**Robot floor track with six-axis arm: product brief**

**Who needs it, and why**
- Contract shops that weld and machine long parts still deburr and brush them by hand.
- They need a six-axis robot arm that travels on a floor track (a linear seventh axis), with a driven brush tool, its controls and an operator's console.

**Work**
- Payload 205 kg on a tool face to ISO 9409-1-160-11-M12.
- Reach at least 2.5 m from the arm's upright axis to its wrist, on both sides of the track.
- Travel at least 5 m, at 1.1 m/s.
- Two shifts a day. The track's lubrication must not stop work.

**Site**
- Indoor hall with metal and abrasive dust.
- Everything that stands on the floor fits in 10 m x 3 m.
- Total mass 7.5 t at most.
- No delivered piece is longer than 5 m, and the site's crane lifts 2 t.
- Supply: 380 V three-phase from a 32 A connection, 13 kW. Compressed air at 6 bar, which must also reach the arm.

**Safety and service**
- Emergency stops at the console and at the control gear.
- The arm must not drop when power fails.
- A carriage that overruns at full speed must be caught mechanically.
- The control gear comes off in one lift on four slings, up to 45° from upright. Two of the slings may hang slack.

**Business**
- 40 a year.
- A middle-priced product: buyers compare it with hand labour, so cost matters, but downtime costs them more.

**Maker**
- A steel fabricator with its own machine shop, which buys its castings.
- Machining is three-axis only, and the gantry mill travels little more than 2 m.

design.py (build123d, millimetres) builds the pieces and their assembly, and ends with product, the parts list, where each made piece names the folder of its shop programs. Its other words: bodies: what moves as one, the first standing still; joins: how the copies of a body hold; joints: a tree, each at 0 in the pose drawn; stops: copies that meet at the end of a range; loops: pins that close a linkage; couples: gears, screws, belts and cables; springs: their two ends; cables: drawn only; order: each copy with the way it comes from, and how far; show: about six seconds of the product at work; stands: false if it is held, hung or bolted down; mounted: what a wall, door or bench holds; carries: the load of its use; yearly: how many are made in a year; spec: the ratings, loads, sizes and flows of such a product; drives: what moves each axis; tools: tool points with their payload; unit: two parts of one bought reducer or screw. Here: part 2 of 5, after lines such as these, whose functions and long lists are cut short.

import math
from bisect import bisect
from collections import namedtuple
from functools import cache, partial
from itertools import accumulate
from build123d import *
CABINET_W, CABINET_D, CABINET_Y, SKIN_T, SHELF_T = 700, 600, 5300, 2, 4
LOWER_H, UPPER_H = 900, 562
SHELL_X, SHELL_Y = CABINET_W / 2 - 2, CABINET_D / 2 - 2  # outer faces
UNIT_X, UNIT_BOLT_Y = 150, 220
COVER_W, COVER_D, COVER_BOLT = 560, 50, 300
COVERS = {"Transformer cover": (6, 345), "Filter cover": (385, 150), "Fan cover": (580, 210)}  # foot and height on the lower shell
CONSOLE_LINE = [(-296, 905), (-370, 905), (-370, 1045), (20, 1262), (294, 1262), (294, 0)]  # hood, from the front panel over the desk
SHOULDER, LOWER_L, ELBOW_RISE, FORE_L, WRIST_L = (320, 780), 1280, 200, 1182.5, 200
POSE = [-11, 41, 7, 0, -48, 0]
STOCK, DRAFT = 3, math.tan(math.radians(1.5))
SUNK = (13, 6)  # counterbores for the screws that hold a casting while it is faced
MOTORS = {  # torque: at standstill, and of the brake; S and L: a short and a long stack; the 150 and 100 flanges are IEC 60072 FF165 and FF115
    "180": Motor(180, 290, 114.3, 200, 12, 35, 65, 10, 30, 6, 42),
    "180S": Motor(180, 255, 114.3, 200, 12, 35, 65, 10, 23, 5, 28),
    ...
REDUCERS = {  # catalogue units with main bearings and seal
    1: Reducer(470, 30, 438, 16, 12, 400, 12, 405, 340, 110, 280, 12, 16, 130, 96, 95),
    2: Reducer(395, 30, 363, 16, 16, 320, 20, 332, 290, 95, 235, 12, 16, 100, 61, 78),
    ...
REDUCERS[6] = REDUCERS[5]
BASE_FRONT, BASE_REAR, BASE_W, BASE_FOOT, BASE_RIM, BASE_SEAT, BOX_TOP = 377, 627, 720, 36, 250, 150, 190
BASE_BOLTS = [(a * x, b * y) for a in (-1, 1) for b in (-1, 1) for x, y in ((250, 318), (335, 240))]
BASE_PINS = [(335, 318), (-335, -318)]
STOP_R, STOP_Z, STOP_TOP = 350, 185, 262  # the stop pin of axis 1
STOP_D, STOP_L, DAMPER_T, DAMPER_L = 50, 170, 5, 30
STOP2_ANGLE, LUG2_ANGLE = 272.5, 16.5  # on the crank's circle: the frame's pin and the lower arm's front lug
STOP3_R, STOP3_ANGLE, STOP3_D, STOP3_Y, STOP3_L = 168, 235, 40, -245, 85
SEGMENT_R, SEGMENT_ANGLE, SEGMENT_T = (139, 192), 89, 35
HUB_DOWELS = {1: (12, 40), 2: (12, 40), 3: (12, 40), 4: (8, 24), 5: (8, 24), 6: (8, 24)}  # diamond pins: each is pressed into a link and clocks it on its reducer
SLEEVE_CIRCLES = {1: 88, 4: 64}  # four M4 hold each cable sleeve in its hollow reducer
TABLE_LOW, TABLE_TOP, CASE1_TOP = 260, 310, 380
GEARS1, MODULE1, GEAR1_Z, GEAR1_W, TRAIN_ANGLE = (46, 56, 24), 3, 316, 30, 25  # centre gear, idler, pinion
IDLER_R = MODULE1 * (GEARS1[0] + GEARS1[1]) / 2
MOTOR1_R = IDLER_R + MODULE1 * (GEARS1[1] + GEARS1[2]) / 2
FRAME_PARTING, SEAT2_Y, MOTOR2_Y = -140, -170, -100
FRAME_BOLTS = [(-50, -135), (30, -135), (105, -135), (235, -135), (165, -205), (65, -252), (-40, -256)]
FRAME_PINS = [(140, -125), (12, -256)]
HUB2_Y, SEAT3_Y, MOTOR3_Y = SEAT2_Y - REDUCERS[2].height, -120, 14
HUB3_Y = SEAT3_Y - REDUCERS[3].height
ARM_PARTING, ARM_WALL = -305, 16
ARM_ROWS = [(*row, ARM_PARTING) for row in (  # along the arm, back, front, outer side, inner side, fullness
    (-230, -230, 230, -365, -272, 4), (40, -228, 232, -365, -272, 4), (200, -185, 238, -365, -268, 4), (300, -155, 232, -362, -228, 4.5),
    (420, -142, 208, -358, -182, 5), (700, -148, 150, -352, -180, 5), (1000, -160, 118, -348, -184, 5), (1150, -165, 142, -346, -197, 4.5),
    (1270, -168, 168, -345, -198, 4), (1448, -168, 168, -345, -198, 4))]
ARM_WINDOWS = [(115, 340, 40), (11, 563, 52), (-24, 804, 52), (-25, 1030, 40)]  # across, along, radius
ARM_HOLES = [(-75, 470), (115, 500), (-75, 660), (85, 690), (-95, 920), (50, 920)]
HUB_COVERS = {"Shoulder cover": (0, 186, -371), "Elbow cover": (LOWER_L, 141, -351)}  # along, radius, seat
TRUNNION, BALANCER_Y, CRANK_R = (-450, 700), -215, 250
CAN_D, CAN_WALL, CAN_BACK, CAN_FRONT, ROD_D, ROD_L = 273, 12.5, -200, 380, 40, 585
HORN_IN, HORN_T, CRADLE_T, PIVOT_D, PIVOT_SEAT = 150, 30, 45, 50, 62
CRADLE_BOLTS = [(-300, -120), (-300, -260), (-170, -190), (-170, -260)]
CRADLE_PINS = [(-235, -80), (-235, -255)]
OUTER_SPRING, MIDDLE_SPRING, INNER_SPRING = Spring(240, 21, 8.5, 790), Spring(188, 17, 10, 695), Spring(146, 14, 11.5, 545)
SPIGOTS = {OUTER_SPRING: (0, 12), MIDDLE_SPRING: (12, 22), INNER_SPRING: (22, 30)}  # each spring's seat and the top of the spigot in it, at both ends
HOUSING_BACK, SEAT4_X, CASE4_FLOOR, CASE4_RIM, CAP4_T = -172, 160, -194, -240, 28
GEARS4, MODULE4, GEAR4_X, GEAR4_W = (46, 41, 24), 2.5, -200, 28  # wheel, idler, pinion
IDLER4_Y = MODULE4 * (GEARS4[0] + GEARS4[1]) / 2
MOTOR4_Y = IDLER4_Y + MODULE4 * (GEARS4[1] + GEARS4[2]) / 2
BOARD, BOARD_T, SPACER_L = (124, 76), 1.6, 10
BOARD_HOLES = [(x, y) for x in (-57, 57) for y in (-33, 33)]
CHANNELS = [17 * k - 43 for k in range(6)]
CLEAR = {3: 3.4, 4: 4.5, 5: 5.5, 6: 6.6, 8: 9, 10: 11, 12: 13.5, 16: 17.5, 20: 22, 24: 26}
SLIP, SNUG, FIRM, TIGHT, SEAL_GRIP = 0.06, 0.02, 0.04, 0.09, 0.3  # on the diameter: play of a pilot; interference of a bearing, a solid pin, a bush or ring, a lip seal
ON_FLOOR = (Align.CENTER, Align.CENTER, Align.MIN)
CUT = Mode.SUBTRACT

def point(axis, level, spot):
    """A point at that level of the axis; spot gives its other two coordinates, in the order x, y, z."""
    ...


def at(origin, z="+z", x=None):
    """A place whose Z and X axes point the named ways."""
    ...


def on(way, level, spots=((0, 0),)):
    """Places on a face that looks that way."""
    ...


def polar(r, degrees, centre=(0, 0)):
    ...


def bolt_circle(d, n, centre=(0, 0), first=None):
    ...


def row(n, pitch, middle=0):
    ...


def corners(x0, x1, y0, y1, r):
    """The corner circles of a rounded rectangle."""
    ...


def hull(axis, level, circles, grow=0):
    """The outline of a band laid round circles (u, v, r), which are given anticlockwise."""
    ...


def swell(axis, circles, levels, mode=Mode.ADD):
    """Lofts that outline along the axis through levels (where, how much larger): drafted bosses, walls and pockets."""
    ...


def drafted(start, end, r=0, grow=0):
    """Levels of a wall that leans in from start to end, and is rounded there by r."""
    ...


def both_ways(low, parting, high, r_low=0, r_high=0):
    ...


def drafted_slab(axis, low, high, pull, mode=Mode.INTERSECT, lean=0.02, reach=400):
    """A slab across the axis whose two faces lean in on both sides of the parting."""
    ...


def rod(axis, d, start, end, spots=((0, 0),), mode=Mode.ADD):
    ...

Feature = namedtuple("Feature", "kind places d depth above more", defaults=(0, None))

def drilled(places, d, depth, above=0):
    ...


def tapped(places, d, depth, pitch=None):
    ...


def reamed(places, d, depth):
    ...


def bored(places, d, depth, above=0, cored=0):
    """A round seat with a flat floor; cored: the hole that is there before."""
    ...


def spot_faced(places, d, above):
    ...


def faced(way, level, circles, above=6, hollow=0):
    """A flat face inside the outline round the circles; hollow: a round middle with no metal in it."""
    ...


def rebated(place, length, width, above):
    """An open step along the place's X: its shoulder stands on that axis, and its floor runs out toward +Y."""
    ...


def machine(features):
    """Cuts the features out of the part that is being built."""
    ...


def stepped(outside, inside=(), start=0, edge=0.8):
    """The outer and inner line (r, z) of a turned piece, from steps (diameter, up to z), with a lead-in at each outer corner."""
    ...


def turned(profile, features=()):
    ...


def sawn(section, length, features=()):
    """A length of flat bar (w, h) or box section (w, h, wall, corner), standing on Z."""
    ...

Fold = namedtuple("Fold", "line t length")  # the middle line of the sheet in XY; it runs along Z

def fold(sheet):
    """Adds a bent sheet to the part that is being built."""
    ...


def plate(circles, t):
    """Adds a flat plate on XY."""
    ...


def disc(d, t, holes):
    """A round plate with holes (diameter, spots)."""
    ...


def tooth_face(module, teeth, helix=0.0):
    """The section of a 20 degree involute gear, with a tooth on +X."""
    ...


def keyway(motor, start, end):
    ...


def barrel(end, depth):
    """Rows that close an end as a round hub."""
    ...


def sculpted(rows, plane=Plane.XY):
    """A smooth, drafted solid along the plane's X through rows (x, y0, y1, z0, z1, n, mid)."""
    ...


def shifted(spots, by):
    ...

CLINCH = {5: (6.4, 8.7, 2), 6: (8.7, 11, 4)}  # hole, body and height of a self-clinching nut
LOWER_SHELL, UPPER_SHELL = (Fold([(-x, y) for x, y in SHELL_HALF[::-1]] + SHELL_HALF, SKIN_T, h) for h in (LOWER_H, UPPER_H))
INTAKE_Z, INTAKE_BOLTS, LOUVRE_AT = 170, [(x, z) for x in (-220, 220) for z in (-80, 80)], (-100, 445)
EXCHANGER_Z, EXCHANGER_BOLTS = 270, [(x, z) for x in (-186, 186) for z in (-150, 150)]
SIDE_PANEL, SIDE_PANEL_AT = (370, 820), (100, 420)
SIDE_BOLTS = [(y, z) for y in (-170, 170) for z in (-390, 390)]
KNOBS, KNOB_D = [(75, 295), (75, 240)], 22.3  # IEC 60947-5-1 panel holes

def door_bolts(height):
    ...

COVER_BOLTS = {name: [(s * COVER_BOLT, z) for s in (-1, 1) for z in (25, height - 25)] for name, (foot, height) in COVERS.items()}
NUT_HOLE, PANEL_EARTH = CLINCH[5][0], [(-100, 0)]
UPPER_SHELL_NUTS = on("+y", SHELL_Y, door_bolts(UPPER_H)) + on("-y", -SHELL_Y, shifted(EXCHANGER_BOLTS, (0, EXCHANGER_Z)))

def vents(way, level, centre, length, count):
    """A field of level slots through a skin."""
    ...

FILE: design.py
def make_upper_shell():
    with BuildPart() as piece:
        fold(UPPER_SHELL)
        vents("+x", SHELL_X, LOUVRE_AT, 170, 10)
        with BuildSketch(*on("-y", -SHELL_Y, [(0, EXCHANGER_Z)])):  # air way to the heat exchanger
            RectangleRounded(300, 300, 15)
        extrude(amount=-SKIN_T, mode=CUT)
        machine([drilled(UPPER_SHELL_NUTS, NUT_HOLE, SKIN_T)])
    return piece.part


def panel_outline(height):
    return corners(6 - SHELL_X, SHELL_X - 6, 3, height - 3, 5)


def back_panel(height):
    with BuildPart() as piece:
        plate(panel_outline(height), SKIN_T)
        rod("z", CLEAR[5], 0, SKIN_T, door_bolts(height), CUT)
    return piece.part


def make_lower_back_panel():
    return back_panel(LOWER_H)


def make_upper_back_panel():
    return back_panel(UPPER_H)


def make_side_panel():
    with BuildPart() as piece:
        with BuildSketch():
            RectangleRounded(*SIDE_PANEL, 5)
        extrude(amount=SKIN_T)
        rod("z", CLEAR[5], 0, SKIN_T, SIDE_BOLTS, CUT)
        rod("z", KNOB_D, 0, SKIN_T, KNOBS, CUT)
        rod("z", CLINCH[6][0], 0, SKIN_T, PANEL_EARTH, CUT)
    return piece.part


COVER_HALF = [(COVER_W / 2, SKIN_T / 2 - COVER_D), (COVER_W / 2, -SKIN_T / 2), (COVER_BOLT + 14, -SKIN_T / 2)]
COVER_FOLDS = {name: Fold([(-x, y) for x, y in COVER_HALF[::-1]] + COVER_HALF, SKIN_T, height) for name, (foot, height) in COVERS.items()}


def duct_cover(name, fields=()):
    with BuildPart() as piece:
        fold(COVER_FOLDS[name])
        rod("y", CLEAR[6], -SKIN_T, 0, COVER_BOLTS[name], CUT)
        for field in fields:
            vents("-y", -COVER_D, *field)
    return piece.part


def make_transformer_cover():
    return duct_cover("Transformer cover")


def make_filter_cover():
    return duct_cover("Filter cover", [((x, 82), 140, 6) for x in (-135, 20)])


def make_fan_cover():
    return duct_cover("Fan cover", [((x, 98), 100, 9) for x in (-120, 20)])


HOOK, HOOK_AT = Fold([(-2, -80), (-2, 0), (-62, 0), (-62, 36)], 4, 40), (235, 666)


def make_cable_hook():
    with BuildPart() as piece:
        fold(HOOK)
    return piece.part


CONSOLE_IN = SHELL_X - SKIN_T
HOOD = Fold(CONSOLE_LINE, SKIN_T, 2 * CONSOLE_IN)
DESK_WAY = (Vector(*CONSOLE_LINE[3]) - Vector(*CONSOLE_LINE[2])).normalized()
DESK_UP = Vector(-DESK_WAY.Y, DESK_WAY.X)
DESK = Location(Plane((Vector(*CONSOLE_LINE[2]) + Vector(*CONSOLE_LINE[3])) / 2 + DESK_UP * SKIN_T / 2 + Vector(0, 0, CONSOLE_IN), x_dir=(0, 0, 1), z_dir=DESK_UP))
DESK_BOLTS = [(x, y) for x in (-318, 318) for y in (-185, 185)]
BUTTONS, BAND = [(975, z) for z in row(3, 80, CONSOLE_IN)], CONSOLE_LINE[1][0] - SKIN_T / 2
CONSOLE_BACK = CONSOLE_LINE[-1][0] + SKIN_T / 2
HOOD_NUTS = [DESK * p for p in on("+z", 0, DESK_BOLTS)] + on("+x", CONSOLE_BACK, [(z, CONSOLE_IN + x) for x, z in door_bolts(LOWER_H)])
FILTER_AT, FILTER_BOLTS = (150, 225), [(x, y) for x in (-72, 72) for y in (-72, 72)]
WINDOW, WINDOW_AT, PANE_T = (290, 830), (-UNIT_X - 10, 450), 4
PANE_BOLTS = [(x, y) for x in row(2, WINDOW[0] + 24) for y in row(3, 390)]
CONSOLE_FRONT_NUTS = on("+z", SKIN_T, shifted(FILTER_BOLTS, FILTER_AT) + shifted(PANE_BOLTS, WINDOW_AT))
INLET_AT, INLET_BOLTS = (205, 270), [(x, y) for x in (-58, 58) for y in (-75, 75)]


def make_console_hood():
    with BuildPart() as piece:
        fold(HOOD)
        rod("x", KNOB_D, BAND, BAND + SKIN_T, BUTTONS, CUT)
        with Locations(DESK):  # way for the panel's lead
            Cylinder(40, 4 * SKIN_T, mode=CUT)
        with BuildSketch(*on("+x", CONSOLE_BACK, [(LOWER_H / 2 + 5, CONSOLE_IN)])):  # opening behind the back panel
            RectangleRounded(LOWER_H - 40, 610, 12)
        extrude(amount=-SKIN_T, mode=CUT)
        machine([drilled(HOOD_NUTS, NUT_HOLE, SKIN_T)])
    return piece.part


def console_side(holes=()):
    with BuildPart() as piece:
        with BuildSketch():
            Polygon(*CONSOLE_LINE[::-1], (CONSOLE_LINE[0][0], 0), align=None)
            offset(amount=3)
            split(bisect_by=Plane.XZ, keep=Keep.BOTTOM)
        extrude(amount=SKIN_T)
        for d, spots in holes:
            rod("z", d, 0, SKIN_T, spots, CUT)
    return piece.part


def make_console_side():
    return console_side()


def make_console_inlet_side():
    return console_side([(50, [INLET_AT]), (NUT_HOLE, shifted(INLET_BOLTS, INLET_AT))])


def make_console_pane():
    with BuildPart() as piece:
        with BuildSketch():
            RectangleRounded(WINDOW[0] + 48, WINDOW[1] + 30, 8)
        extrude(amount=PANE_T)
        rod("z", CLEAR[6], 0, PANE_T, PANE_BOLTS, CUT)
    return piece.part


def make_console_front():
    with BuildPart() as piece:
        with BuildSketch():
            Rectangle(2 * CONSOLE_IN, CONSOLE_LINE[0][1] - SKIN_T / 2, align=(Align.CENTER, Align.MIN))
            with Locations(WINDOW_AT):
                RectangleRounded(*WINDOW, 8, mode=CUT)
            with Locations(FILTER_AT):
                RectangleRounded(125, 125, 5, mode=CUT)
        extrude(amount=SKIN_T)
        machine([drilled(CONSOLE_FRONT_NUTS, NUT_HOLE, SKIN_T)])
    return piece.part


# ================================================================== arm: base and turret
def cast(body, cores, features):
    """A casting as machined: its outer body, less its cores, less the cuts."""
    with BuildPart() as piece:
        add(body)
        for core in cores:
            add(core, mode=CUT)
        machine(features)
    return piece.part


def case_bolts(axis, centre=(0, 0)):
    return bolt_circle(REDUCERS[axis].circle, REDUCERS[axis].n, centre)


def hub_bolts(axis, centre=(0, 0)):
    return bolt_circle(REDUCERS[axis].hub_circle, REDUCERS[axis].hub_n, centre)


def hub_pin(axis, centre=(0, 0)):
    return [polar(REDUCERS[axis].hub_circle / 2, 0, centre)]


def dowel_seat(axis, way, level, centre=(0, 0)):
    d, length = HUB_DOWELS[axis]
    return reamed(on(way, level, hub_pin(axis, centre)), d, length / 2 + 2)


def zero_seats(*places):
    """Seats for the calibration gauge. Each joint has one on either link, and the two lie in one plane at its zero"""
    return Feature("ream", list(places), 8, 9, above=1)


def oil_ports(places, depth):
    return tapped(places, 10, depth, pitch=1)


def motor_bolts(size, centre=(0, 0)):
    return bolt_circle(MOTORS[size].circle, 4, centre)


def round_of(r, centre=(0, 0)):
    return [(*centre, r)]


BASE_FLANGE = corners(-BASE_FRONT, BASE_FRONT, -BASE_W / 2, BASE_W / 2, 30)
BASE_BOX = corners(-BASE_REAR, -220, -180, 180, 24)
BASE_WEB = 117  # seat of the screws under the reducer
PLUG_FACE = Pos(-BASE_REAR, 0, -STOCK) * Rot(0, 1.5, 0) * at((0, 0, 100), "-x", "-y")  # the drafted back of the box
PLUG_BOLTS = [(x, y) for x in (-142, 0, 142) for y in (-66, 66)]
BASE_DRAINS = bolt_circle(456, 4)
STOP_SCREW_Z, ZERO1 = 130, Rot(0, 0, 135)


@cache
def base_body():
    with BuildPart() as piece:
        swell("z", BASE_FLANGE, drafted(-STOCK, BASE_FOOT + 2, 6))
        swell("z", round_of(300), [(30, 52), (44, 36), (62, 28), (200, 6), (BASE_RIM - 5, 1), (BASE_RIM, -4)])
        swell("z", BASE_BOX, drafted(-STOCK, BOX_TOP, 12))
        swell("z", [(290, 0, 53), (STOP_R, 0, 52)], drafted(-STOCK, STOP_Z, 4))
        for angle in (22, 68, 112, -22, -68, -112):
            add(Solid.make_loft([hull("z", z, [(*polar(285, angle), r), (*polar(reach, angle), r)]) for z, reach, r in ((30, 366, 14), (128, 308, 11))], ruled=True))
        swell("z", round_of(274), drafted(BASE_RIM + 1, 115, 10), CUT)
        swell("z", round_of(186), drafted(110, BASE_SEAT + STOCK))
        swell("z", round_of(STOP_D / 2 - STOCK, (STOP_R, 0)), drafted(STOP_Z + 1, STOP_TOP - STOP_L), CUT)
    return piece.part


@cache
def base_core():
    """The room under the floor, the cable tunnel and the plug box"""
    with BuildPart() as piece:
        swell("z", corners(22 - BASE_REAR, -250, -158, 158, 16), both_ways(-50, -STOCK, BOX_TOP - 18, 0, 8))
        swell("z", round_of(300), [(-STOCK, 34), (88, 28), (BOX_TOP, 6)], CUT)
        swell("z", round_of(298), both_ways(-50, -STOCK, 88, 0, 12))
        swell("z", round_of(162), drafted(80, BASE_WEB - 2, 6))
        swell("z", round_of(60), drafted(100, BASE_SEAT + 30))
        swell("z", corners(-400, -200, -110, 110, 16), both_ways(-50, -STOCK, 82, 0, 8))
        swell("z", [(280, 0, 38), (STOP_R, 0, 26)], both_ways(-50, -STOCK, 62, 0, 8))
        with BuildSketch(PLUG_FACE):
            RectangleRounded(260, 108, 10)
        extrude(amount=32, both=True)
    return piece.part


BASE_CUTS = [drilled(on("+z", 115, BASE_DRAINS), 9, 30),
             faced("-z", 0, corners(-BASE_REAR - 3, STOP_R + 56, -BASE_W / 2 - 3, BASE_W / 2 + 3, 12)), spot_faced(on("-z", BASE_WEB, hub_bolts(1)), 26, 3),
             faced("+z", BASE_SEAT, round_of(190), hollow=110), bored(on("+z", BASE_SEAT), REDUCERS[1].pilot, 37, cored=116),
             spot_faced(on("+z", BASE_FOOT, BASE_BOLTS), 48, 3),
             drilled(on("+z", BASE_SEAT, hub_bolts(1)), CLEAR[16], 34), drilled(on("+z", BASE_FOOT, BASE_BOLTS), CLEAR[24], BASE_FOOT),
             reamed(on("-z", 0, BASE_PINS), 12.1, 22), dowel_seat(1, "+z", BASE_SEAT), zero_seats(ZERO1 * at((303.5, 0, 225), "+x")),
             drilled(on("+z", STOP_Z, [(STOP_R, 0)]), STOP_D, STOP_L - STOP_TOP + STOP_Z), tapped(on("+x", STOP_R + 49, [(0, STOP_SCREW_Z)]), 10, 25),
             drilled([Rot(0, 0, a) * at((317, 0, 152), "+x") for a in range(-135, 136, 15) if abs(a) > 15], 30, 52),
             tapped([PLUG_FACE * p for p in on("+z", 0, PLUG_BOLTS)], 6, 14)]


def make_arm_base():
    return cast(base_body(), [base_core()], BASE_CUTS)


PLUG_PLATE_T, PLUGS, BOARD_AT = 5, {"signals": (56, -28), "spindle": (106, -28), "air": (14, -28)}, (-64, -12)
POWER_AT, POWER_CUTOUT, POWER_BOLTS = (60, 27), (112, 35), [(x, y) for x in (-65, 65) for y in (-16, 16)]  # rectangular connector, size 24B
POWER_FLANGE, POWER_BACK, POWER_FRONT, POWER_LANES = 5, 55, 135, row(6, 17)
RELEASE_BUTTONS, RELEASE_L = [(BOARD_AT[0] + x - 4, 40) for x in CHANNELS], 22
PLUG_PLATE_CUTS = [tapped(on("+z", PLUG_PLATE_T, [PLUGS["signals"], PLUGS["spindle"]]), 32, PLUG_PLATE_T, pitch=1.5), tapped(on("+z", PLUG_PLATE_T, [PLUGS["air"]]), 20, PLUG_PLATE_T, pitch=1.5),
                   tapped(on("+z", PLUG_PLATE_T, shifted(BOARD_HOLES, BOARD_AT)), 3, PLUG_PLATE_T), tapped(on("+z", PLUG_PLATE_T, shifted(POWER_BOLTS, POWER_AT)), 4, PLUG_PLATE_T),
                   tapped(on("+z", PLUG_PLATE_T, RELEASE_BUTTONS), 12, PLUG_PLATE_T, pitch=1)]


def make_plug_plate():
    with BuildPart() as piece:
        plate(corners(-154, 154, -78, 78, 8), PLUG_PLATE_T)
        rod("z", CLEAR[6], 0, PLUG_PLATE_T, PLUG_BOLTS, CUT)
        with BuildSketch(Pos(*POWER_AT)):
            RectangleRounded(*POWER_CUTOUT, 3)
        extrude(amount=PLUG_PLATE_T, mode=CUT)
        machine(PLUG_PLATE_CUTS)
    return piece.part


def make_brake_board():
    with BuildPart() as piece:
        Box(*BOARD, BOARD_T, align=ON_FLOOR)
        rod("z", 3.2, 0, BOARD_T, BOARD_HOLES, CUT)
    return piece.part


IDLER_AT, MOTOR1_AT = polar(IDLER_R, TRAIN_ANGLE), polar(MOTOR1_R, TRAIN_ANGLE)
CASE1 = [(0, 0, 101), (*MOTOR1_AT, 141)]
CASE1_BOLTS = ([polar(88, TRAIN_ANGLE + a) for a in (115, 205)] + [polar(108, TRAIN_ANGLE + a, polar(MOTOR1_R / 2, TRAIN_ANGLE)) for a in (-98, 98)]
               + [polar(128, TRAIN_ANGLE + a, MOTOR1_AT) for a in (-90, 0, 90)])
CASE1_PINS = [polar(88, TRAIN_ANGLE + 140), polar(128, TRAIN_ANGLE - 40, MOTOR1_AT)]
TABLE_PARTING, TABLE_HEADS = TABLE_LOW + 6, 290
TABLE_CLAMPS = [polar(262, a) for a in (85, 120, 155)] + [(280, -60)]  # fixture holes
DOG, DOG_L, DOG_R, DOG_SEAT, DOG_HEADS = (50, 40), 88, 354, TABLE_PARTING + 2, TABLE_TOP - 8  # under the turret's back, it meets the stop pin
DOG_BOLTS = [(x, 0) for x in row(2, 48, -DOG_R)]


@cache
def turntable_body():
    with BuildPart() as piece:
        for outline in ([(0, 0, 300), (*MOTOR1_AT, 160)], [(-60, -80, 190), (-300, -20, 105), (-265, -205, 120)]):
            swell("z", outline, drafted(TABLE_PARTING, TABLE_TOP - 6, 14))
        swell("z", round_of(240), drafted(TABLE_PARTING, TABLE_LOW - STOCK))
        swell("z", round_of(REDUCERS[1].spigot / 2 - 4), drafted(TABLE_LOW - STOCK - 1, TABLE_PARTING - 1), CUT)
        for seat in (CASE1, [(-66, -120, 25), (-60, -254, 25), (70, -251, 25), (168, -200, 25), (230, -120, 25)], corners(-338, -135, -285, -35, 25)):
            swell("z", seat, drafted(TABLE_TOP - 10, TABLE_TOP + STOCK))
    return piece.part


TURNTABLE_CUTS = [drilled(on("+z", TABLE_TOP - 6, TABLE_CLAMPS), 9, 39),
                  faced("+z", TABLE_TOP, corners(-342, 392, -289, 260, 12)), faced("-z", TABLE_LOW, round_of(244), hollow=380),
                  bored(on("-z", TABLE_LOW), REDUCERS[1].spigot, REDUCERS[1].sink + 1), bored(on("-z", TABLE_LOW + REDUCERS[1].sink + 1), 104, 37.5),
                  spot_faced(on("-z", TABLE_HEADS, FRAME_BOLTS), 26, 25), spot_faced(on("+z", DOG_HEADS, DOG_BOLTS), 33, 3),
                  faced("-z", DOG_SEAT, corners(-DOG_R - DOG_L / 2 - 14, -DOG_R + DOG_L / 2 + 6, -DOG[0] / 2 - 6, DOG[0] / 2 + 6, 10)),
                  tapped(on("-z", TABLE_LOW, case_bolts(1)), 12, 26), drilled(on("+z", DOG_HEADS, DOG_BOLTS), CLEAR[20], DOG_HEADS - DOG_SEAT),
                  reamed(on("+z", TABLE_TOP, CRADLE_PINS), 16, 22), zero_seats(ZERO1 * at((300, 0, 280), "+x")),
                  drilled(on("+z", TABLE_TOP, FRAME_BOLTS), CLEAR[16], 21), tapped(on("+z", TABLE_TOP, CRADLE_BOLTS), 20, 44),
                  tapped(on("+z", TABLE_TOP, CASE1_BOLTS[:4]), 10, 26), tapped(on("+z", TABLE_TOP, CASE1_BOLTS[4:]), 10, 44), reamed(on("+z", TABLE_TOP, [IDLER_AT]), 20, 24),
                  reamed(on("+z", TABLE_TOP, FRAME_PINS), 12, 22), reamed(on("+z", TABLE_TOP, CASE1_PINS), 8, 14)]


def make_turntable():
    """The turret's floor. Floor and shoulder frame are two castings, so that a three-axis spindle reaches every seat"""
    return cast(turntable_body(), [], TURNTABLE_CUTS)


DOG_CUTS = [tapped(on("+y", DOG[1] / 2, [(0, x + DOG_R + DOG_L / 2) for x, _ in DOG_BOLTS]), 20, DOG[1])]
STOP_PIN, STOP_PIN_CUTS = stepped([(STOP_D - 0.1, STOP_L)]), [tapped(on("+z", STOP_L), 10, 24)]
ELBOW_STOP_PIN = stepped([(STOP3_D + TIGHT, STOP3_L)])


def make_stop_dog():
    return sawn(DOG, DOG_L, DOG_CUTS)


def make_stop_pin():
    """It stands deep in its socket. A crash at full speed bends it, at about 150 kN on axis 1, and it is then renewed."""
    return turned(STOP_PIN, STOP_PIN_CUTS)


def make_elbow_stop_pin():
    return turned(ELBOW_STOP_PIN)


CASE1_ROOF, CASE1_PARTING = CASE1_TOP - 20, CASE1_TOP - 8
CASE1_PORTS = on("+z", CASE1_TOP, [IDLER_AT]) + [Pos(*MOTOR1_AT) * Rot(0, 0, TRAIN_ANGLE + 45) * at((139.8, 0, TABLE_TOP + 11), "+x")]  # fill and drain
SWING_SEAL_D, ROLL_SEAL_D, TUBE_D = 70, 62, 70  # what the lip seals run on


@cache
def swing_gear_case_body():
    with BuildPart() as piece:
        swell("z", CASE1, both_ways(TABLE_TOP - STOCK, CASE1_PARTING, CASE1_TOP + STOCK))
        swell("z", CASE1, drafted(TABLE_TOP - STOCK - 1, CASE1_ROOF, 6, grow=-23), CUT)
    return piece.part


SWING_CASE_CUTS = [faced("-z", TABLE_TOP, [(x, y, r + 3) for x, y, r in CASE1]), faced("+z", CASE1_TOP, [(x, y, r + 3) for x, y, r in CASE1]),
                   bored(on("+z", CASE1_TOP, [MOTOR1_AT]), MOTORS["180"].pilot, 21), bored(on("+z", CASE1_TOP), 100, 10), bored(on("+z", CASE1_TOP - 10), 90, 11),
                   drilled(on("+z", CASE1_TOP, CASE1_BOLTS), CLEAR[10], CASE1_TOP - TABLE_TOP), tapped(on("+z", CASE1_TOP, motor_bolts("180", MOTOR1_AT)), 12, 20),
                   reamed(on("-z", TABLE_TOP, CASE1_PINS), 8.05, 15), oil_ports(CASE1_PORTS, 24)]


def make_swing_gear_case():
    """Both gear cases are two thirds full of gear oil; their faces and screws are set with liquid sealant"""
    return cast(swing_gear_case_body(), [], SWING_CASE_CUTS)


HUB_L, HUB_WALL = 21, 12  # of a pinion, which slides onto its motor's key
Gear = namedtuple("Gear", "module teeth width bore hub motor", defaults=(None, None))
GEARS = {
    "Centre gear": Gear(MODULE1, GEARS1[0], GEAR1_W, [(95 - TIGHT, GEAR1_W)]),
    "Idler gear": Gear(MODULE1, GEARS1[1], GEAR1_W, [(62 - SNUG, 24), (55, GEAR1_W)]),
    "Swing pinion": Gear(MODULE1, GEARS1[2], GEAR1_W, [(MOTORS["180"].shaft + SNUG, GEAR1_W)], (MOTORS["180"].shaft + 2 * HUB_WALL, HUB_L), MOTORS["180"]),
    "Roll wheel": Gear(MODULE4, GEARS4[0], GEAR4_W, [(65 - FIRM, GEAR4_W)], (74, CASE4_FLOOR - GEAR4_X)),  # its hub stops on the bearing's inner ring
    "Roll idler": Gear(MODULE4, GEARS4[1], GEAR4_W, [(62 - SNUG, 24), (55, GEAR4_W)]),
    "Roll pinion": Gear(MODULE4, GEARS4[2], GEAR4_W, [(MOTORS["150"].shaft + SNUG, GEAR4_W)], (MOTORS["150"].shaft + 2 * HUB_WALL, HUB_L), MOTORS["150"]),
}
PINION_SCREW = on("-x", -MOTORS["180"].shaft / 2 - HUB_WALL, [(0, -HUB_L / 2)])
SWING_PINION_CUTS = [tapped(PINION_SCREW, 8, HUB_WALL + 1)]


def gear_blank(gear, stock=0):
    """stock: what is left in the bore for grinding."""
    hub, start = ([(gear.hub[0], 0)], -gear.hub[1]) if gear.hub else ([], 0)
    (seat, to), *lip = gear.bore
    return stepped(hub + [(gear.module * (gear.teeth + 2), gear.width)], start=start, edge=0)[0], stepped([], [(seat - stock, to), *lip], start)[1]


def spur_gear(name, features=()):
    gear = GEARS[name]
    bore = gear_blank(gear)[1]
    with BuildPart() as piece:
        extrude(tooth_face(gear.module, gear.teeth), gear.width, dir=(0, 0, 1))
        if gear.hub:
            rod("z", gear.hub[0], -gear.hub[1], 0)
        if gear.motor:
            keyway(gear.motor, -HUB_L, gear.width)
        with BuildSketch(Plane.XZ):
            Polygon((0, bore[0][1]), *bore, (0, gear.width), align=None)
        revolve(axis=Axis.Z, mode=CUT)
        machine(features)
    return piece.part


def make_centre_gear():
    return spur_gear("Centre gear")


def make_idler_gear():
    return spur_gear("Idler gear")


def make_swing_pinion():
    return spur_gear("Swing pinion", SWING_PINION_CUTS)


def make_roll_wheel():
    return spur_gear("Roll wheel")


def make_roll_idler():
    return spur_gear("Roll idler")


def make_roll_pinion():
    return spur_gear("Roll pinion")


RETAINER_T = 4
IDLER_PIN, IDLER_PIN_CUTS = stepped([(20 + FIRM, 0), (38, 6), (30 + SNUG / 2, 29.8)], start=-22), [tapped(on("+z", 29.8), 10, 22)]


def make_idler_pin():
    return turned(IDLER_PIN, IDLER_PIN_CUTS)


def make_gear_retainer():
    return disc(38, RETAINER_T, [(CLEAR[10], [(0, 0)])])


def make_track_pinion_retainer():
    return disc(56, RETAINER_T, [(CLEAR[16], [(0, 0)])])


FRAME_OUTLINE = [(-50, TABLE_TOP + 36, 40), (228, TABLE_TOP + 36, 40), (*SHOULDER, 240)]
FRAME_DISH = [(32, 510, 48), (330, 510, 48), (*SHOULDER, 228)]
STOP2_AT, STOP2_FLOOR, STOP2_HEAD = polar(CRANK_R, STOP2_ANGLE, SHOULDER), -98, -74
FRAME_PORTS, ZERO2 = on("+y", -128, [polar(145, a, SHOULDER) for a in (90, 250)]), Rot(0, 30, 0)  # fill and drain


@cache
def shoulder_frame_body():
    with BuildPart() as piece:
        swell("y", FRAME_OUTLINE, both_ways(SEAT2_Y + 6, FRAME_PARTING, -105, 8, 6))
        swell("y", corners(SHOULDER[0] - 60, SHOULDER[0] + 60, SHOULDER[1] + 205, SHOULDER[1] + 243, 8), both_ways(SEAT2_Y + 4, FRAME_PARTING, -100))  # pad for a lifting eye
        swell("y", FRAME_DISH, drafted(-120, -72, 10))
        swell("y", FRAME_DISH, drafted(-70, -128, 8, grow=-30), CUT)
        swell("y", round_of(48, STOP2_AT), drafted(-130, STOP2_HEAD + 1.5, 4))
        swell("y", round_of(124, SHOULDER), drafted(-130, MOTOR2_Y + STOCK))
        swell("y", round_of(203, SHOULDER), drafted(-160, SEAT2_Y - STOCK))
        swell("y", round_of(REDUCERS[2].spigot / 2 - 4, SHOULDER), drafted(SEAT2_Y - STOCK - 1, -152), CUT)
        foot = ((FRAME_PARTING, -88, 266, 305.5, 368), (-205, -86, 208, 306.8, 364), (-280, -82, 88, 308.3, 358))  # y, back, front, underside, top
        add(Solid.make_loft([hull("y", y, corners(*sizes, 5)) for y, *sizes in foot], ruled=True))
        for x, toe in ((10, -262), (115, -240)):  # ribs
            add(Solid.make_loft([hull("y", -150, corners(x - 15, x + 15, 340, 505, 6)), hull("y", toe, corners(x - 12, x + 12, 345, 366, 6))], ruled=True))
    return piece.part


def shoulder_frame_core():
    """The stop pin's socket."""
    with BuildPart() as piece:
        swell("y", round_of(STOP_D / 2 - STOCK, STOP2_AT), both_ways(SEAT2_Y - 40, FRAME_PARTING, STOP2_FLOOR - STOCK, 0, 4))
    return piece.part


CLAMP_SEAT = (2, -72, 510)  # of the harness clamp
FRAME_CLAMPS = [(65, 530), (160, 525), (250, 525), (105, 620)]  # fixture holes
FOOT_CLAMPS = [(-55, -190), (-55, -225), (30, -222), (65, -190), (195, -182)]  # fixture holes

FRAME_CUTS = [drilled(on("+y", -128, FRAME_CLAMPS), 9, 37), drilled(on("-z", TABLE_TOP - 5, FOOT_CLAMPS), 9, 62), drilled(on("-z", TABLE_TOP - 5, FOOT_CLAMPS), 20, 13),
              faced("-y", SEAT2_Y, round_of(207, SHOULDER), hollow=300), bored(on("-y", SEAT2_Y, [SHOULDER]), REDUCERS[2].spigot, REDUCERS[2].sink + 1),
              bored(on("-y", SEAT2_Y + REDUCERS[2].sink + 1, [SHOULDER]), MOTORS["180"].pilot, 53), faced("+y", MOTOR2_Y, round_of(128, SHOULDER), hollow=110),
              faced("-z", TABLE_TOP, corners(-94, 274, -284, -100, 12)), tapped([at(CLAMP_SEAT, "+y")], 10, 22),
              tapped(on("-y", SEAT2_Y, case_bolts(2, SHOULDER)), 16, 31), tapped(on("+y", MOTOR2_Y, motor_bolts("180", SHOULDER)), 12, 26),
              tapped(on("-z", TABLE_TOP, FRAME_BOLTS) + on("+z", SHOULDER[1] + 243, [(SHOULDER[0], FRAME_PARTING)]), 16, 36), reamed(on("-z", TABLE_TOP, FRAME_PINS), 12.05, 23),
              spot_faced(on("+y", STOP2_HEAD, [STOP2_AT]), 20, 3), drilled(on("-y", SEAT2_Y + 6, [STOP2_AT]), STOP_D, STOP2_FLOOR - SEAT2_Y - 6), drilled(on("+y", STOP2_HEAD, [STOP2_AT]), CLEAR[10], 14),
              oil_ports(FRAME_PORTS, 21), zero_seats(Pos(point("y", FRAME_PARTING, SHOULDER)) * ZERO2 * at((240, 0, 0), "+x"))]


def make_shoulder_frame():
    return cast(shoulder_frame_body(), [shoulder_frame_core()], FRAME_CUTS)


# ================================================================== arm: lower arm and balancer
ARM_PLANE = Plane((0, 0, 0), x_dir=(0, 0, 1), z_dir=(0, 1, 0))
CRANK = polar(CRANK_R, math.degrees(math.atan2(TRUNNION[1] - SHOULDER[1], TRUNNION[0] - SHOULDER[0])))  # at dead centre with the arm upright
EAR_Y, CRANK_HEAD, HUB2_WEB, HUB3_WEB = BALANCER_Y - 25, -319, HUB2_Y - 40, HUB3_Y - 36
CRANK_BOSS, LUG2, STOP3_AT = 56, polar(CRANK_R, LUG2_ANGLE), polar(STOP3_R, STOP3_ANGLE, (0, LOWER_L))


@cache
def lower_arm_body():
    with BuildPart() as piece:
        add(sculpted(barrel(ARM_ROWS[0], 230) + ARM_ROWS[1:-1] + barrel(ARM_ROWS[-1], -168)[::-1], ARM_PLANE))
        swell("y", round_of(150), drafted(-290, HUB2_Y + STOCK))
        swell("y", round_of(128, (0, LOWER_L)), drafted(-260, HUB3_Y + STOCK))
        for along, r, seat in HUB_COVERS.values():
            swell("y", round_of(r + 2, (0, along)), drafted(-320, seat - STOCK))
        swell("y", [(*CRANK, CRANK_BOSS + 8), (-120, -12, 100)], both_ways(-332, ARM_PARTING, -280, 6, 6))
        swell("y", round_of(CRANK_BOSS, CRANK), drafted(-290, EAR_Y + STOCK))
        swell("y", [(*LUG2, 52), (150, 44, 80)], both_ways(-332, ARM_PARTING, -280, 6, 6))  # this lug and the crank's boss meet the stop pin
        swell("y", round_of(44, LUG2), drafted(-290, EAR_Y, 4))
        for boss in (CRANK, LUG2):
            swell("y", round_of(18, boss), drafted(EAR_Y + STOCK + 1, EAR_Y - 51), CUT)
        swell("y", round_of(STOP3_D / 2 - STOCK, STOP3_AT), drafted(HUB3_Y, STOP3_Y + STOCK), CUT)
    return piece.part


@cache
def lower_arm_cores():
    w = ARM_WALL
    rows = [(s, x0 + w, x1 - w, y0 + w, y1 - w, n, mid) for s, x0, x1, y0, y1, n, mid in ARM_ROWS[2:8]]
    with BuildPart() as shank:
        add(sculpted(rows[:-1] + [(1108, *rows[-1][1:])], ARM_PLANE))
        for corner in ([(156, 164, 30), (150, 230, 40)], [(-130, 172, 20), (-115, 230, 30)]):
            swell("y", corner, both_ways(-344, ARM_PARTING, -287, 8, 8))
        for window in ARM_WINDOWS:
            swell("y", [window], drafted(-290, -140, grow=3))
    with BuildPart() as hub:
        swell("y", round_of(123, (0, LOWER_L)), both_ways(-400, ARM_PARTING, HUB3_WEB - 2, 0, 6))
        for side in (-1, 1):
            swell("y", [(side * 108 - 12, LOWER_L - 122, 16), (side * 70, LOWER_L - 70, 30)], both_ways(-322, ARM_PARTING, STOP3_Y - 14, 6, 6))
    with BuildPart() as shoulder:
        swell("y", round_of(183), both_ways(-342, ARM_PARTING, -294, 8, 6))
        swell("y", round_of(158), [(HUB2_WEB - 2, 0), (-290, 8)], CUT)
        swell("y", round_of(166), drafted(HUB2_WEB - 2, -420))
    return [shank.part, hub.part, shoulder.part]


def cover_bolts(name, centre=(0, 0)):
    return bolt_circle(2 * HUB_COVERS[name][1] - 20, 6, centre)


ARM_CLAMP_AT, ARM_CLAMP_Y = (ARM_WINDOWS[-1][0], 900), -333.2  # the harness clamp inside the outer wall
WINDOW_Y, WINDOW_LEAN = -194.5, 4.5  # the middle of the wall at the upper window
HUB_CLAMPS = bolt_circle(136, 6, first=0) + bolt_circle(136, 6, (0, LOWER_L), 0)  # fixture holes
LOWER_ARM_CUTS = [*[drilled(on("+y", HUB2_Y + STOCK, HUB_CLAMPS[:6]) + on("+y", HUB3_Y + STOCK, HUB_CLAMPS[6:]), d, depth) for d, depth in ((9, 46), (28, 12))], drilled(on("+y", -179, ARM_HOLES), 12, 40),
                  faced("+y", HUB2_Y, round_of(154)), faced("+y", HUB3_Y, round_of(132, (0, LOWER_L))), faced("+y", EAR_Y, round_of(CRANK_BOSS + 4, CRANK)),
                  bored(on("+y", HUB3_Y, [STOP3_AT]), STOP3_D, HUB3_Y - STOP3_Y), dowel_seat(2, "+y", HUB2_Y), dowel_seat(3, "+y", HUB3_Y, (0, LOWER_L)),
                  zero_seats(ZERO2 * at((231, ARM_PARTING, 0), "+x"), at((-168.5, ARM_PARTING, LOWER_L), "-x")),
                  bored(on("+y", HUB2_Y), REDUCERS[2].pilot, 8), bored(on("+y", HUB3_Y, [(0, LOWER_L)]), REDUCERS[3].pilot, 8), bored(on("+y", EAR_Y, [CRANK]), 45, 55),
                  *[faced("-y", seat, round_of(r + 5, (0, along)), hollow=2 * r - 60) for along, r, seat in HUB_COVERS.values()],
                  spot_faced(on("-y", HUB2_WEB, hub_bolts(2)) + on("-y", HUB3_WEB, hub_bolts(3, (0, LOWER_L))), 26, 3),
                  spot_faced(on("-y", CRANK_HEAD, [CRANK]), 20, 13), drilled(on("-y", CRANK_HEAD, [CRANK]), CLEAR[12], 25), tapped(on("-y", ARM_CLAMP_Y - ARM_WALL - 0.2, [ARM_CLAMP_AT]), 10, ARM_WALL + 1),
                  drilled(on("+y", HUB2_Y, hub_bolts(2)), CLEAR[16], 41), drilled(on("+y", HUB3_Y, hub_bolts(3, (0, LOWER_L))), CLEAR[16], 37),
                  *[tapped(on("-y", seat, cover_bolts(name, (0, along))), 6, 16) for name, (along, r, seat) in HUB_COVERS.items()]]


def make_lower_arm():
    return cast(lower_arm_body(), lower_arm_cores(), LOWER_ARM_CUTS)


HUB_COVER_T = 3


def make_shoulder_cover():
    return disc(2 * HUB_COVERS["Shoulder cover"][1], HUB_COVER_T, [(CLEAR[6], cover_bolts("Shoulder cover"))])


def make_elbow_cover():
    return disc(2 * HUB_COVERS["Elbow cover"][1], HUB_COVER_T, [(CLEAR[6], cover_bolts("Elbow cover"))])


def make_cradle_foot():
    reach = HORN_IN + HORN_T + 12
    with BuildPart() as piece:
        plate(corners(-345, -125, BALANCER_Y - reach, BALANCER_Y + reach, 12), CRADLE_T)
        machine(CRADLE_FOOT_CUTS)
    return piece.part


CRADLE_FOOT_CUTS = [drilled(on("+z", CRADLE_T, CRADLE_BOLTS), CLEAR[20], CRADLE_T), reamed(on("-z", 0, CRADLE_PINS), 16.05, 23)]
PIVOT_BOLTS, HORN_CLAMPS = bolt_circle(88, 4), [(-260, 420), (-230, 600), (-380, 560)]  # fixture holes
HORN_CUTS = [drilled(on("+z", HORN_T, HORN_CLAMPS), 9, HORN_T), bored(on("+z", HORN_T, [TRUNNION]), PIVOT_SEAT, HORN_T + 0.5), tapped(on("+z", HORN_T, shifted(PIVOT_BOLTS, TRUNNION)), 10, HORN_T)]


def make_cradle_horn():
    foot = TABLE_TOP + CRADLE_T
    with BuildPart() as piece:
        plate([(-322, foot + 8, 8), (-148, foot + 8, 8), (-190, 620, 40), (*TRUNNION, 80)], HORN_T)
        machine(HORN_CUTS)
    return piece.part


CAN_BORE, BUSH_SEAT, END_FLOAT, EYE_BACK, EYE_T = CAN_D - 2 * CAN_WALL, 136.9, 1.5, 85, 45
CAP_BOLTS = bolt_circle(CAN_D - CAN_WALL, 6)
CAN_CUTS = [bored(on("+y", CAN_D / 2) + on("-y", -CAN_D / 2), PIVOT_D + 10, CAN_WALL + 5), tapped(on("-z", CAN_BACK, CAP_BOLTS), 6, 18)]
SPIGOT_STEPS, CAP_PLUG, PISTON_T = [(spring.outer - 2 * spring.wire - 2, *heights) for spring, heights in SPIGOTS.items()], 6, 25
FRONT_CAP = stepped([(d, -CAP_PLUG - seat) for d, seat, _ in SPIGOT_STEPS[::-1]] + [(CAN_BORE - 0.5, 0), (CAN_D, 20)], [(50, 20)], start=-CAP_PLUG - SPIGOT_STEPS[-1][2], edge=2)
REAR_CAP, REAR_CAP_CUTS = stepped([(CAN_BORE - 2.5, 0), (CAN_D + 2, 12)], start=-5), [drilled(on("+z", 12, CAP_BOLTS), CLEAR[6], 12)]
BUSH_PLAY, WIPER_D, WIPER_T = 0.12, 52, 7  # a bush's bore closes by 0.08 as it is pressed in
BUSH = stepped([(50 + TIGHT, 0), (64, 2 * WIPER_T)], [(ROD_D + BUSH_PLAY, WIPER_T), (WIPER_D, 2 * WIPER_T)], start=-40, edge=0.5)
PIVOT_BUSH = stepped([(PIVOT_D + 10 + TIGHT, 0), (PIVOT_D + 20, 6)], [(PIVOT_D + BUSH_PLAY, 6)], start=-12, edge=0.5)
HORN_OUT = HORN_IN + HORN_T
PIVOT = stepped([(PIVOT_D - SLIP, BUSH_SEAT + 6 + END_FLOAT - HORN_OUT), (PIVOT_SEAT - SLIP, 0), (112, 12)], start=126.5 - HORN_OUT)
PIVOT_CUTS = [drilled(on("+z", 12, PIVOT_BOLTS), CLEAR[10], 12),
              drilled(on("+z", 12), 6.8, 59), drilled(on("+x", PIVOT_D / 2, [(0, -45)]), 4, PIVOT_D / 2), tapped(on("+z", 12), 8, 14)]  # the grease way to its bush
BALANCER_ROD, FLATS = stepped([(ROD_D - SLIP, ROD_L)], edge=0), (36, 18)  # across and along, for a spanner
ROD_CUTS = [*[rebated(at((0, s * FLATS[0] / 2, ROD_L - FLATS[1]), way, x), ROD_D, FLATS[1], 2) for s, way, x in ((1, "+y", "-x"), (-1, "-y", "+x"))], tapped(on("-z", 0) + on("+z", ROD_L), 20, 44)]
PISTON_SUNK = 20  # the head of the rod's screw lies in the plate
PISTON = stepped([(CAN_BORE - 1.5, PISTON_T)] + [(d, PISTON_T + top) for d, _, top in SPIGOT_STEPS], [(33, PISTON_SUNK), (CLEAR[20], PISTON_SUNK + PISTON_T), (ROD_D, PISTON_T + SPIGOT_STEPS[-1][2])])
PISTON_CUTS = [drilled(on("-z", 0, bolt_circle(76, 4)), 14, PISTON_T + SPIGOT_STEPS[-1][2])]  # the can's air passes from one side of the plate to the other
GUIDE_T = 1.5
GUIDE_GROOVE = (CAN_BORE - 2 * GUIDE_T - 0.1, 5, 20)  # diameter, from, to
CRANK_PIN = stepped([(45 + FIRM, 0), (50 + SNUG / 2, 50), (60, 58)], start=-55)
CRANK_PIN_CUTS = [tapped(on("-z", -55), 12, 24), drilled(on("+z", 58), 6.8, 35), drilled(on("+x", 25.1, [(0, 25)]), 4, 25), tapped(on("+z", 58), 8, 14)]  # its screw, and the grease way to the bearing
EYE_BEARING = (50, 75, 50, 28, 66)  # ISO 12240-1 series W: bore, outside, widths of inner and outer ring, sphere
EYE_SEAT = (EYE_T + EYE_BEARING[3]) / 2
EYE_CUTS = [bored(on("+z", EYE_T), EYE_BEARING[1] - SNUG, EYE_SEAT), bored(on("+z", EYE_T - EYE_SEAT), 69, EYE_T - EYE_SEAT + 0.5), tapped(on("-x", -EYE_BACK, [(0, EYE_T / 2)]), 20, 36)]


def make_balancer_can():
    with BuildPart() as piece:
        rod("z", CAN_D, CAN_BACK, CAN_FRONT)
        rod("z", CAN_BORE, CAN_BACK, CAN_FRONT, mode=CUT)
        machine(CAN_CUTS)
    return piece.part


def make_balancer_front_cap():
    return turned(FRONT_CAP)


def make_balancer_rear_cap():
    return turned(REAR_CAP, REAR_CAP_CUTS)


def make_flanged_bush():
    return turned(BUSH)


def make_pivot_bush():
    return turned(PIVOT_BUSH)


def make_balancer_pivot():
    return turned(PIVOT, PIVOT_CUTS)


def make_balancer_rod():
    return turned(BALANCER_ROD, ROD_CUTS)


def make_spring_plate():
    with BuildPart() as piece:
        add(turned(PISTON, PISTON_CUTS))
        add(make_ring(GUIDE_GROOVE[0], CAN_D, *GUIDE_GROOVE[1:]), mode=CUT)
    return piece.part


def make_crank_pin():
    return turned(CRANK_PIN, CRANK_PIN_CUTS)


def make_rod_eye():
    with BuildPart() as piece:
        plate([(6 - EYE_BACK, -26, 6), (0, 0, 49), (6 - EYE_BACK, 26, 6)], EYE_T)
        machine(EYE_CUTS)
    return piece.part


CRANK_AT = (Pos(SHOULDER[0], 0, SHOULDER[1]) * Rot(0, POSE[1], 0) * Pos(CRANK[0], 0, CRANK[1])).position
BALANCER_L = math.dist(TRUNNION, (CRANK_AT.X, CRANK_AT.Z))
BALANCER_TILT = math.degrees(math.atan2(CRANK_AT.Z - TRUNNION[1], CRANK_AT.X - TRUNNION[0]))
ROD_START = BALANCER_L - EYE_BACK - ROD_L
SPRING_START = ROD_START - PISTON_SUNK
SPRING_L = {spring: CAN_FRONT - CAP_PLUG - SPRING_START - 2 * seat for spring, (seat, _) in SPIGOTS.items()}


def coil(spring):
    return disc(spring.outer, SPRING_L[spring], [(spring.outer - 2 * spring.wire, [(0, 0)])])


def make_outer_spring():
    return coil(OUTER_SPRING)


def make_middle_spring():
    return coil(MIDDLE_SPRING)


def make_inner_spring():
    return coil(INNER_SPRING)


# ================================================================== arm: elbow and forearm
AXIS4, IDLER4_AT, MOTOR4_AT = (0, ELBOW_RISE), (IDLER4_Y, ELBOW_RISE), (MOTOR4_Y, ELBOW_RISE)
CASE4 = [(*AXIS4, 151), (*MOTOR4_AT, 113)]
CASE4_BOLTS, CASE4_PINS = [polar(100, s * a, AXIS4) for s in (-1, 1) for a in (40, 90, 150)], [polar(100, a, AXIS4) for a in (65, 245)]
CAP4_BOLTS = [polar(141, a, AXIS4) for a in (80, 147, 213, 280)] + [polar(103, a, MOTOR4_AT) for a in (-75, 0, 75)]
CAP4_PINS = [polar(141, 180, AXIS4), polar(103, 38, MOTOR4_AT)]


@cache
def elbow_housing_body():
    with BuildPart() as piece:
        swell("x", [(*AXIS4, 112), (52, ELBOW_RISE + 80, 48), (-52, ELBOW_RISE + 80, 48)], [(HOUSING_BACK - 10, 0), (SEAT4_X - 20, 0)])
        swell("x", round_of(146, AXIS4), [(84, -38), (112, -22), (128, -3), (134, 0), (SEAT4_X + 10, 0)])
        drafted_slab("x", HOUSING_BACK - 5, SEAT4_X + 5, "y")
        swell("y", corners(100, SEAT4_X - 1, ELBOW_RISE - 50, ELBOW_RISE + 50, 12), both_ways(-147, 0, 147))  # pads that it lies on in the mill
        swell("y", round_of(165), both_ways(SEAT3_Y - STOCK, 0, 8, 0, 6))
        swell("y", corners(-79, 79, -79, 79, 16), drafted(4, MOTOR3_Y + STOCK))
        swell("y", round_of(121), drafted(SEAT3_Y - STOCK - 1, SEAT3_Y + 13), CUT)
        swell("y", [(-24, -8, 94), (0, -24, 94), (24, -8, 94)], drafted(SEAT3_Y, -22, 10), CUT)
    return piece.part


def core_along_x(r, start, end, centre=(0, 0)):
    """A round core with a pointed print at each end."""
    swell("x", round_of(r, centre), [(start - 20, 2 - r), (start, 0), (end, 0), (end + 20, 2 - r)])


@cache
def elbow_housing_core():
    with BuildPart() as piece:
        core_along_x(88, HOUSING_BACK - 60, SEAT4_X + 60, AXIS4)
    return piece.part


HOUSING_TOP, TOP_HOLES = ELBOW_RISE + 128, [(x, y) for x in (-110, 60) for y in (-40, 40)]
HOUSING_CLAMPS, FLANGE_CLAMPS = [(s * x, z) for s in (-1, 1) for x, z in ((94, 18), (94, -36), (22, -95))], [polar(133, a, AXIS4) for a in (0, 30, 150, 180)]  # fixture holes
HOUSING_PORTS = on("+y", 8, HOUSING_CLAMPS)  # these open into the oil chamber of axis 3: plugged, they serve to fill and drain it
HOUSING_CUTS = [drilled(on("+y", 8, HOUSING_CLAMPS), 9, 31), drilled(on("+x", SEAT4_X + 5, FLANGE_CLAMPS), 9, 64), drilled(on("+x", SEAT4_X + 5, FLANGE_CLAMPS), 19, 12),
                faced("-y", SEAT3_Y, round_of(166), hollow=220), bored(on("-y", SEAT3_Y), REDUCERS[3].spigot, REDUCERS[3].sink + 1),
                faced("+y", MOTOR3_Y, corners(-82, 82, -82, 82, 14)), bored(on("-y", -22), MOTORS["150L"].pilot, 37, 1),
                faced("-x", HOUSING_BACK, round_of(150, AXIS4)), faced("+x", SEAT4_X, [(-58, 0, 90), (*AXIS4, 149)], 10), bored(on("+x", SEAT4_X, [AXIS4]), REDUCERS[4].spigot, REDUCERS[4].sink + 1, cored=174),
                tapped(on("-y", SEAT3_Y, case_bolts(3)), 12, 26), tapped(on("+y", MOTOR3_Y, motor_bolts("150")), 10, 22), tapped(on("+x", SEAT4_X, case_bolts(4, AXIS4)), 10, 23),
                tapped(on("-x", HOUSING_BACK, CASE4_BOLTS), 10, 25), reamed(on("-x", HOUSING_BACK, CASE4_PINS), 8, 14),
                tapped(on("+z", HOUSING_TOP, TOP_HOLES), 8, 18), oil_ports(HOUSING_PORTS, 30), zero_seats(at((-163.6, -60, 0), "-x"), at((147, 0, ELBOW_RISE + 146)))]


def make_elbow_housing():
    return cast(elbow_housing_body(), [elbow_housing_core()], HOUSING_CUTS)


SEGMENT_BOLTS = case_bolts(3)[:2] + case_bolts(3)[-2:]
SEGMENT_CUTS = [drilled(on("+z", SEGMENT_T, SEGMENT_BOLTS), CLEAR[12], SEGMENT_T)]


def make_stop_segment():
    """On the flange of reducer 3; its ends meet the lower arm's stop pin"""
    with BuildPart() as piece:
        with BuildSketch():
            Circle(SEGMENT_R[1])
            Circle(SEGMENT_R[0], mode=CUT)
            Polygon((0, 0), *[polar(2 * SEGMENT_R[1], s * SEGMENT_ANGLE / 2) for s in (-1, 1)], align=None, mode=Mode.INTERSECT)
        extrude(amount=SEGMENT_T)
        machine(SEGMENT_CUTS)
    return piece.part


BRACKET_SEAT = HOUSING_TOP + 0.1  # room for both pieces' paint
HOSE_BRACKET = Fold([(40, BRACKET_SEAT + 2), (88, BRACKET_SEAT + 2), (112, ELBOW_RISE + 156), (262, ELBOW_RISE + 156)], 4, 120)
COUPLING_AT, COUPLING_Z = (235, -35), ELBOW_RISE + 158


def make_hose_bracket():
    with BuildPart() as piece:
        fold(HOSE_BRACKET)
        rod("y", CLEAR[8], BRACKET_SEAT, BRACKET_SEAT + HOSE_BRACKET.t, shifted(TOP_HOLES[2:], (0, HOSE_BRACKET.length / 2)), CUT)
        rod("y", CLEAR[8], COUPLING_Z - HOSE_BRACKET.t, COUPLING_Z, [(COUPLING_AT[0], HOSE_BRACKET.length / 2 - COUPLING_AT[1])], CUT)
    return piece.part


CASE4_PARTING = HOUSING_BACK - 10
BEARING_RETAINER_D, BEARING_RETAINER_T, BEARING_RETAINER_BOLTS = 118, 2, bolt_circle(106, 4)
CASE4_SLOPE = math.degrees(math.asin((CASE4[0][2] - CASE4[1][2]) / MOTOR4_Y))
# Two clamps end the harness's loop on the elbow: under the gear case for motors 3 and 4 and the hose, behind its cap for the wrist's cables
Clamp = namedtuple("Clamp", "d reach seat bow")
MOTOR_CLAMP = Clamp(32, 65, Pos(CASE4_PARTING, MOTOR4_Y / 2, ELBOW_RISE) * Rot(CASE4_SLOPE, 0, 0) * at((0, 0, -(CASE4[0][2] + CASE4[1][2]) / 2), "-z", "-x"), (-250, 25, -130, (0, -0.1, 1)))
WRIST_CLAMP = Clamp(24, 65, at((CASE4_RIM - CAP4_T, 0, ELBOW_RISE - 80), "-x", "-y"), (-305, 20, -120, (-0.4, -0.2, 1)))


@cache
def roll_gear_case_body():
    with BuildPart() as piece:
        swell("x", CASE4, both_ways(CASE4_RIM - STOCK, CASE4_PARTING, HOUSING_BACK + STOCK))
        swell("x", CASE4, drafted(CASE4_RIM - STOCK - 1, CASE4_FLOOR, 4, grow=-18), CUT)
        swell("x", round_of(BEARING_RETAINER_D / 2, AXIS4), [(CASE4_FLOOR + 1, 8), (CASE4_FLOOR - STOCK, 0)])  # stock on the retainer's seat
    return piece.part


AROUND_CASE4 = [(y, z, r + 3) for y, z, r in CASE4]
ROLL_CASE_CUTS = [faced("-x", CASE4_RIM, AROUND_CASE4), faced("+x", HOUSING_BACK, AROUND_CASE4), faced("-x", CASE4_FLOOR, round_of(BEARING_RETAINER_D / 2 + 8, AXIS4)),
                  bored(on("-x", CASE4_FLOOR, [AXIS4]), 90 - SNUG, 13, 1), bored(on("-x", CASE4_FLOOR + 13, [AXIS4]), 85, 9.5), reamed(on("-x", CASE4_FLOOR, [IDLER4_AT]), 20, 22),
                  bored(on("+x", HOUSING_BACK, [MOTOR4_AT]), MOTORS["150"].pilot, 5), bored(on("+x", HOUSING_BACK - 5, [MOTOR4_AT]), 70, 18),
                  spot_faced(on("-x", CASE4_FLOOR + 10, CASE4_BOLTS), 18, 11), drilled(on("+x", HOUSING_BACK, CASE4_BOLTS), CLEAR[10], 13),
                  tapped(on("+x", HOUSING_BACK, motor_bolts("150", MOTOR4_AT)), 10, 22), tapped(on("-x", CASE4_RIM, CAP4_BOLTS), 6, 18), reamed(on("+x", HOUSING_BACK, CASE4_PINS), 8.05, 15),
                  reamed(on("-x", CASE4_RIM, CAP4_PINS), 6, 10), tapped(on("-x", CASE4_FLOOR, shifted(BEARING_RETAINER_BOLTS, AXIS4)), 5, 12), tapped([MOTOR_CLAMP.seat], 8, 16)]


def make_roll_gear_case():
    return cast(roll_gear_case_body(), [], ROLL_CASE_CUTS)


def make_bearing_retainer():
    """It holds the outer ring of the drive tube's bearing against its shoulder in the gear case"""
    return disc(BEARING_RETAINER_D, BEARING_RETAINER_T, [(84, [(0, 0)]), (CLEAR[5], BEARING_RETAINER_BOLTS)])


@cache
def roll_gear_cap_body():
    with BuildPart() as piece:
        swell("x", CASE4, drafted(CASE4_RIM + STOCK, CASE4_RIM - 14, 4))
        swell("x", CASE4, drafted(CASE4_RIM - 10, CASE4_RIM - CAP4_T, 12, grow=-20))
    return piece.part


ROLL_SLEEVE_D, CAP4_PORT_AT = 46, [polar(108, 90, AXIS4), polar(108, 270, AXIS4), polar(68, -30, MOTOR4_AT)]  # fill, drain and level
SLEEVE_SEAL_X, SLEEVE_SEAL_D, SLEEVE_SEAL_T = CASE4_RIM - 16, 62, 7
CAP4_PORTS = on("-x", CASE4_RIM - CAP4_T, CAP4_PORT_AT)
ROLL_CAP_CUTS = [faced("+x", CASE4_RIM, AROUND_CASE4), bored(on("+x", CASE4_RIM, [AXIS4]), 85, 10), bored(on("+x", CASE4_RIM - 10, [AXIS4]), 70, 6),
                 bored(on("+x", SLEEVE_SEAL_X, [AXIS4]), SLEEVE_SEAL_D, SLEEVE_SEAL_T), bored(on("+x", SLEEVE_SEAL_X - SLEEVE_SEAL_T, [AXIS4]), ROLL_SLEEVE_D + 0.5, 5.5),
                 oil_ports(CAP4_PORTS, CAP4_T), reamed(on("+x", CASE4_RIM, CAP4_PINS), 6.05, 9.5), tapped([WRIST_CLAMP.seat], 8, 16),
                 spot_faced(on("-x", CASE4_RIM - 12, CAP4_BOLTS), 13, 3), drilled(on("+x", CASE4_RIM, CAP4_BOLTS), CLEAR[6], 13), drilled(on("+x", CASE4_RIM, CAP4_PORT_AT), *SUNK)]


def make_roll_gear_cap():
    return cast(roll_gear_cap_body(), [], ROLL_CAP_CUTS)


DRIVE_TUBE_BORE = 50
TUBE_SOCKET_D, TUBE_FLATS = 65, (60, 25)  # the tube slides into the reducer's input and drives it by two flats, across and along
TUBE_START, TUBE_END = CASE4_RIM - 14, SEAT4_X + 25
TUBE_STEPS = [(ROLL_SEAL_D, GEAR4_X - GEAR4_W - 2), (65 + SNUG, CASE4_FLOOR + 13), (TUBE_D, SEAT4_X - 20), (TUBE_SOCKET_D - SLIP, TUBE_END)]
TUBE_CUTS = [rebated(at((0, s * (TUBE_FLATS[0] - SLIP) / 2, TUBE_END - TUBE_FLATS[1]), way, x), TUBE_SOCKET_D, TUBE_FLATS[1], 3) for s, way, x in ((1, "+y", "-x"), (-1, "-y", "+x"))]


def tube_profile(stock=0):
    return stepped([(d + stock, to) for d, to in TUBE_STEPS], [(DRIVE_TUBE_BORE, TUBE_END)], start=TUBE_START)


def make_drive_tube():
    return turned(tube_profile(), TUBE_CUTS)


# Two sleeves, screwed to the reducers' outputs on liquid sealant, keep the harness off the hollow inputs that spin round it.
# A lip seal on the free end of each closes the reducer's lubricant in
SLEEVE_FLANGE_T, SLEEVE_RIM, SLEEVE_TAP = 4, 6, 8
SLEEVE_BOLTS = {axis: bolt_circle(d, 4) for axis, d in SLEEVE_CIRCLES.items()}
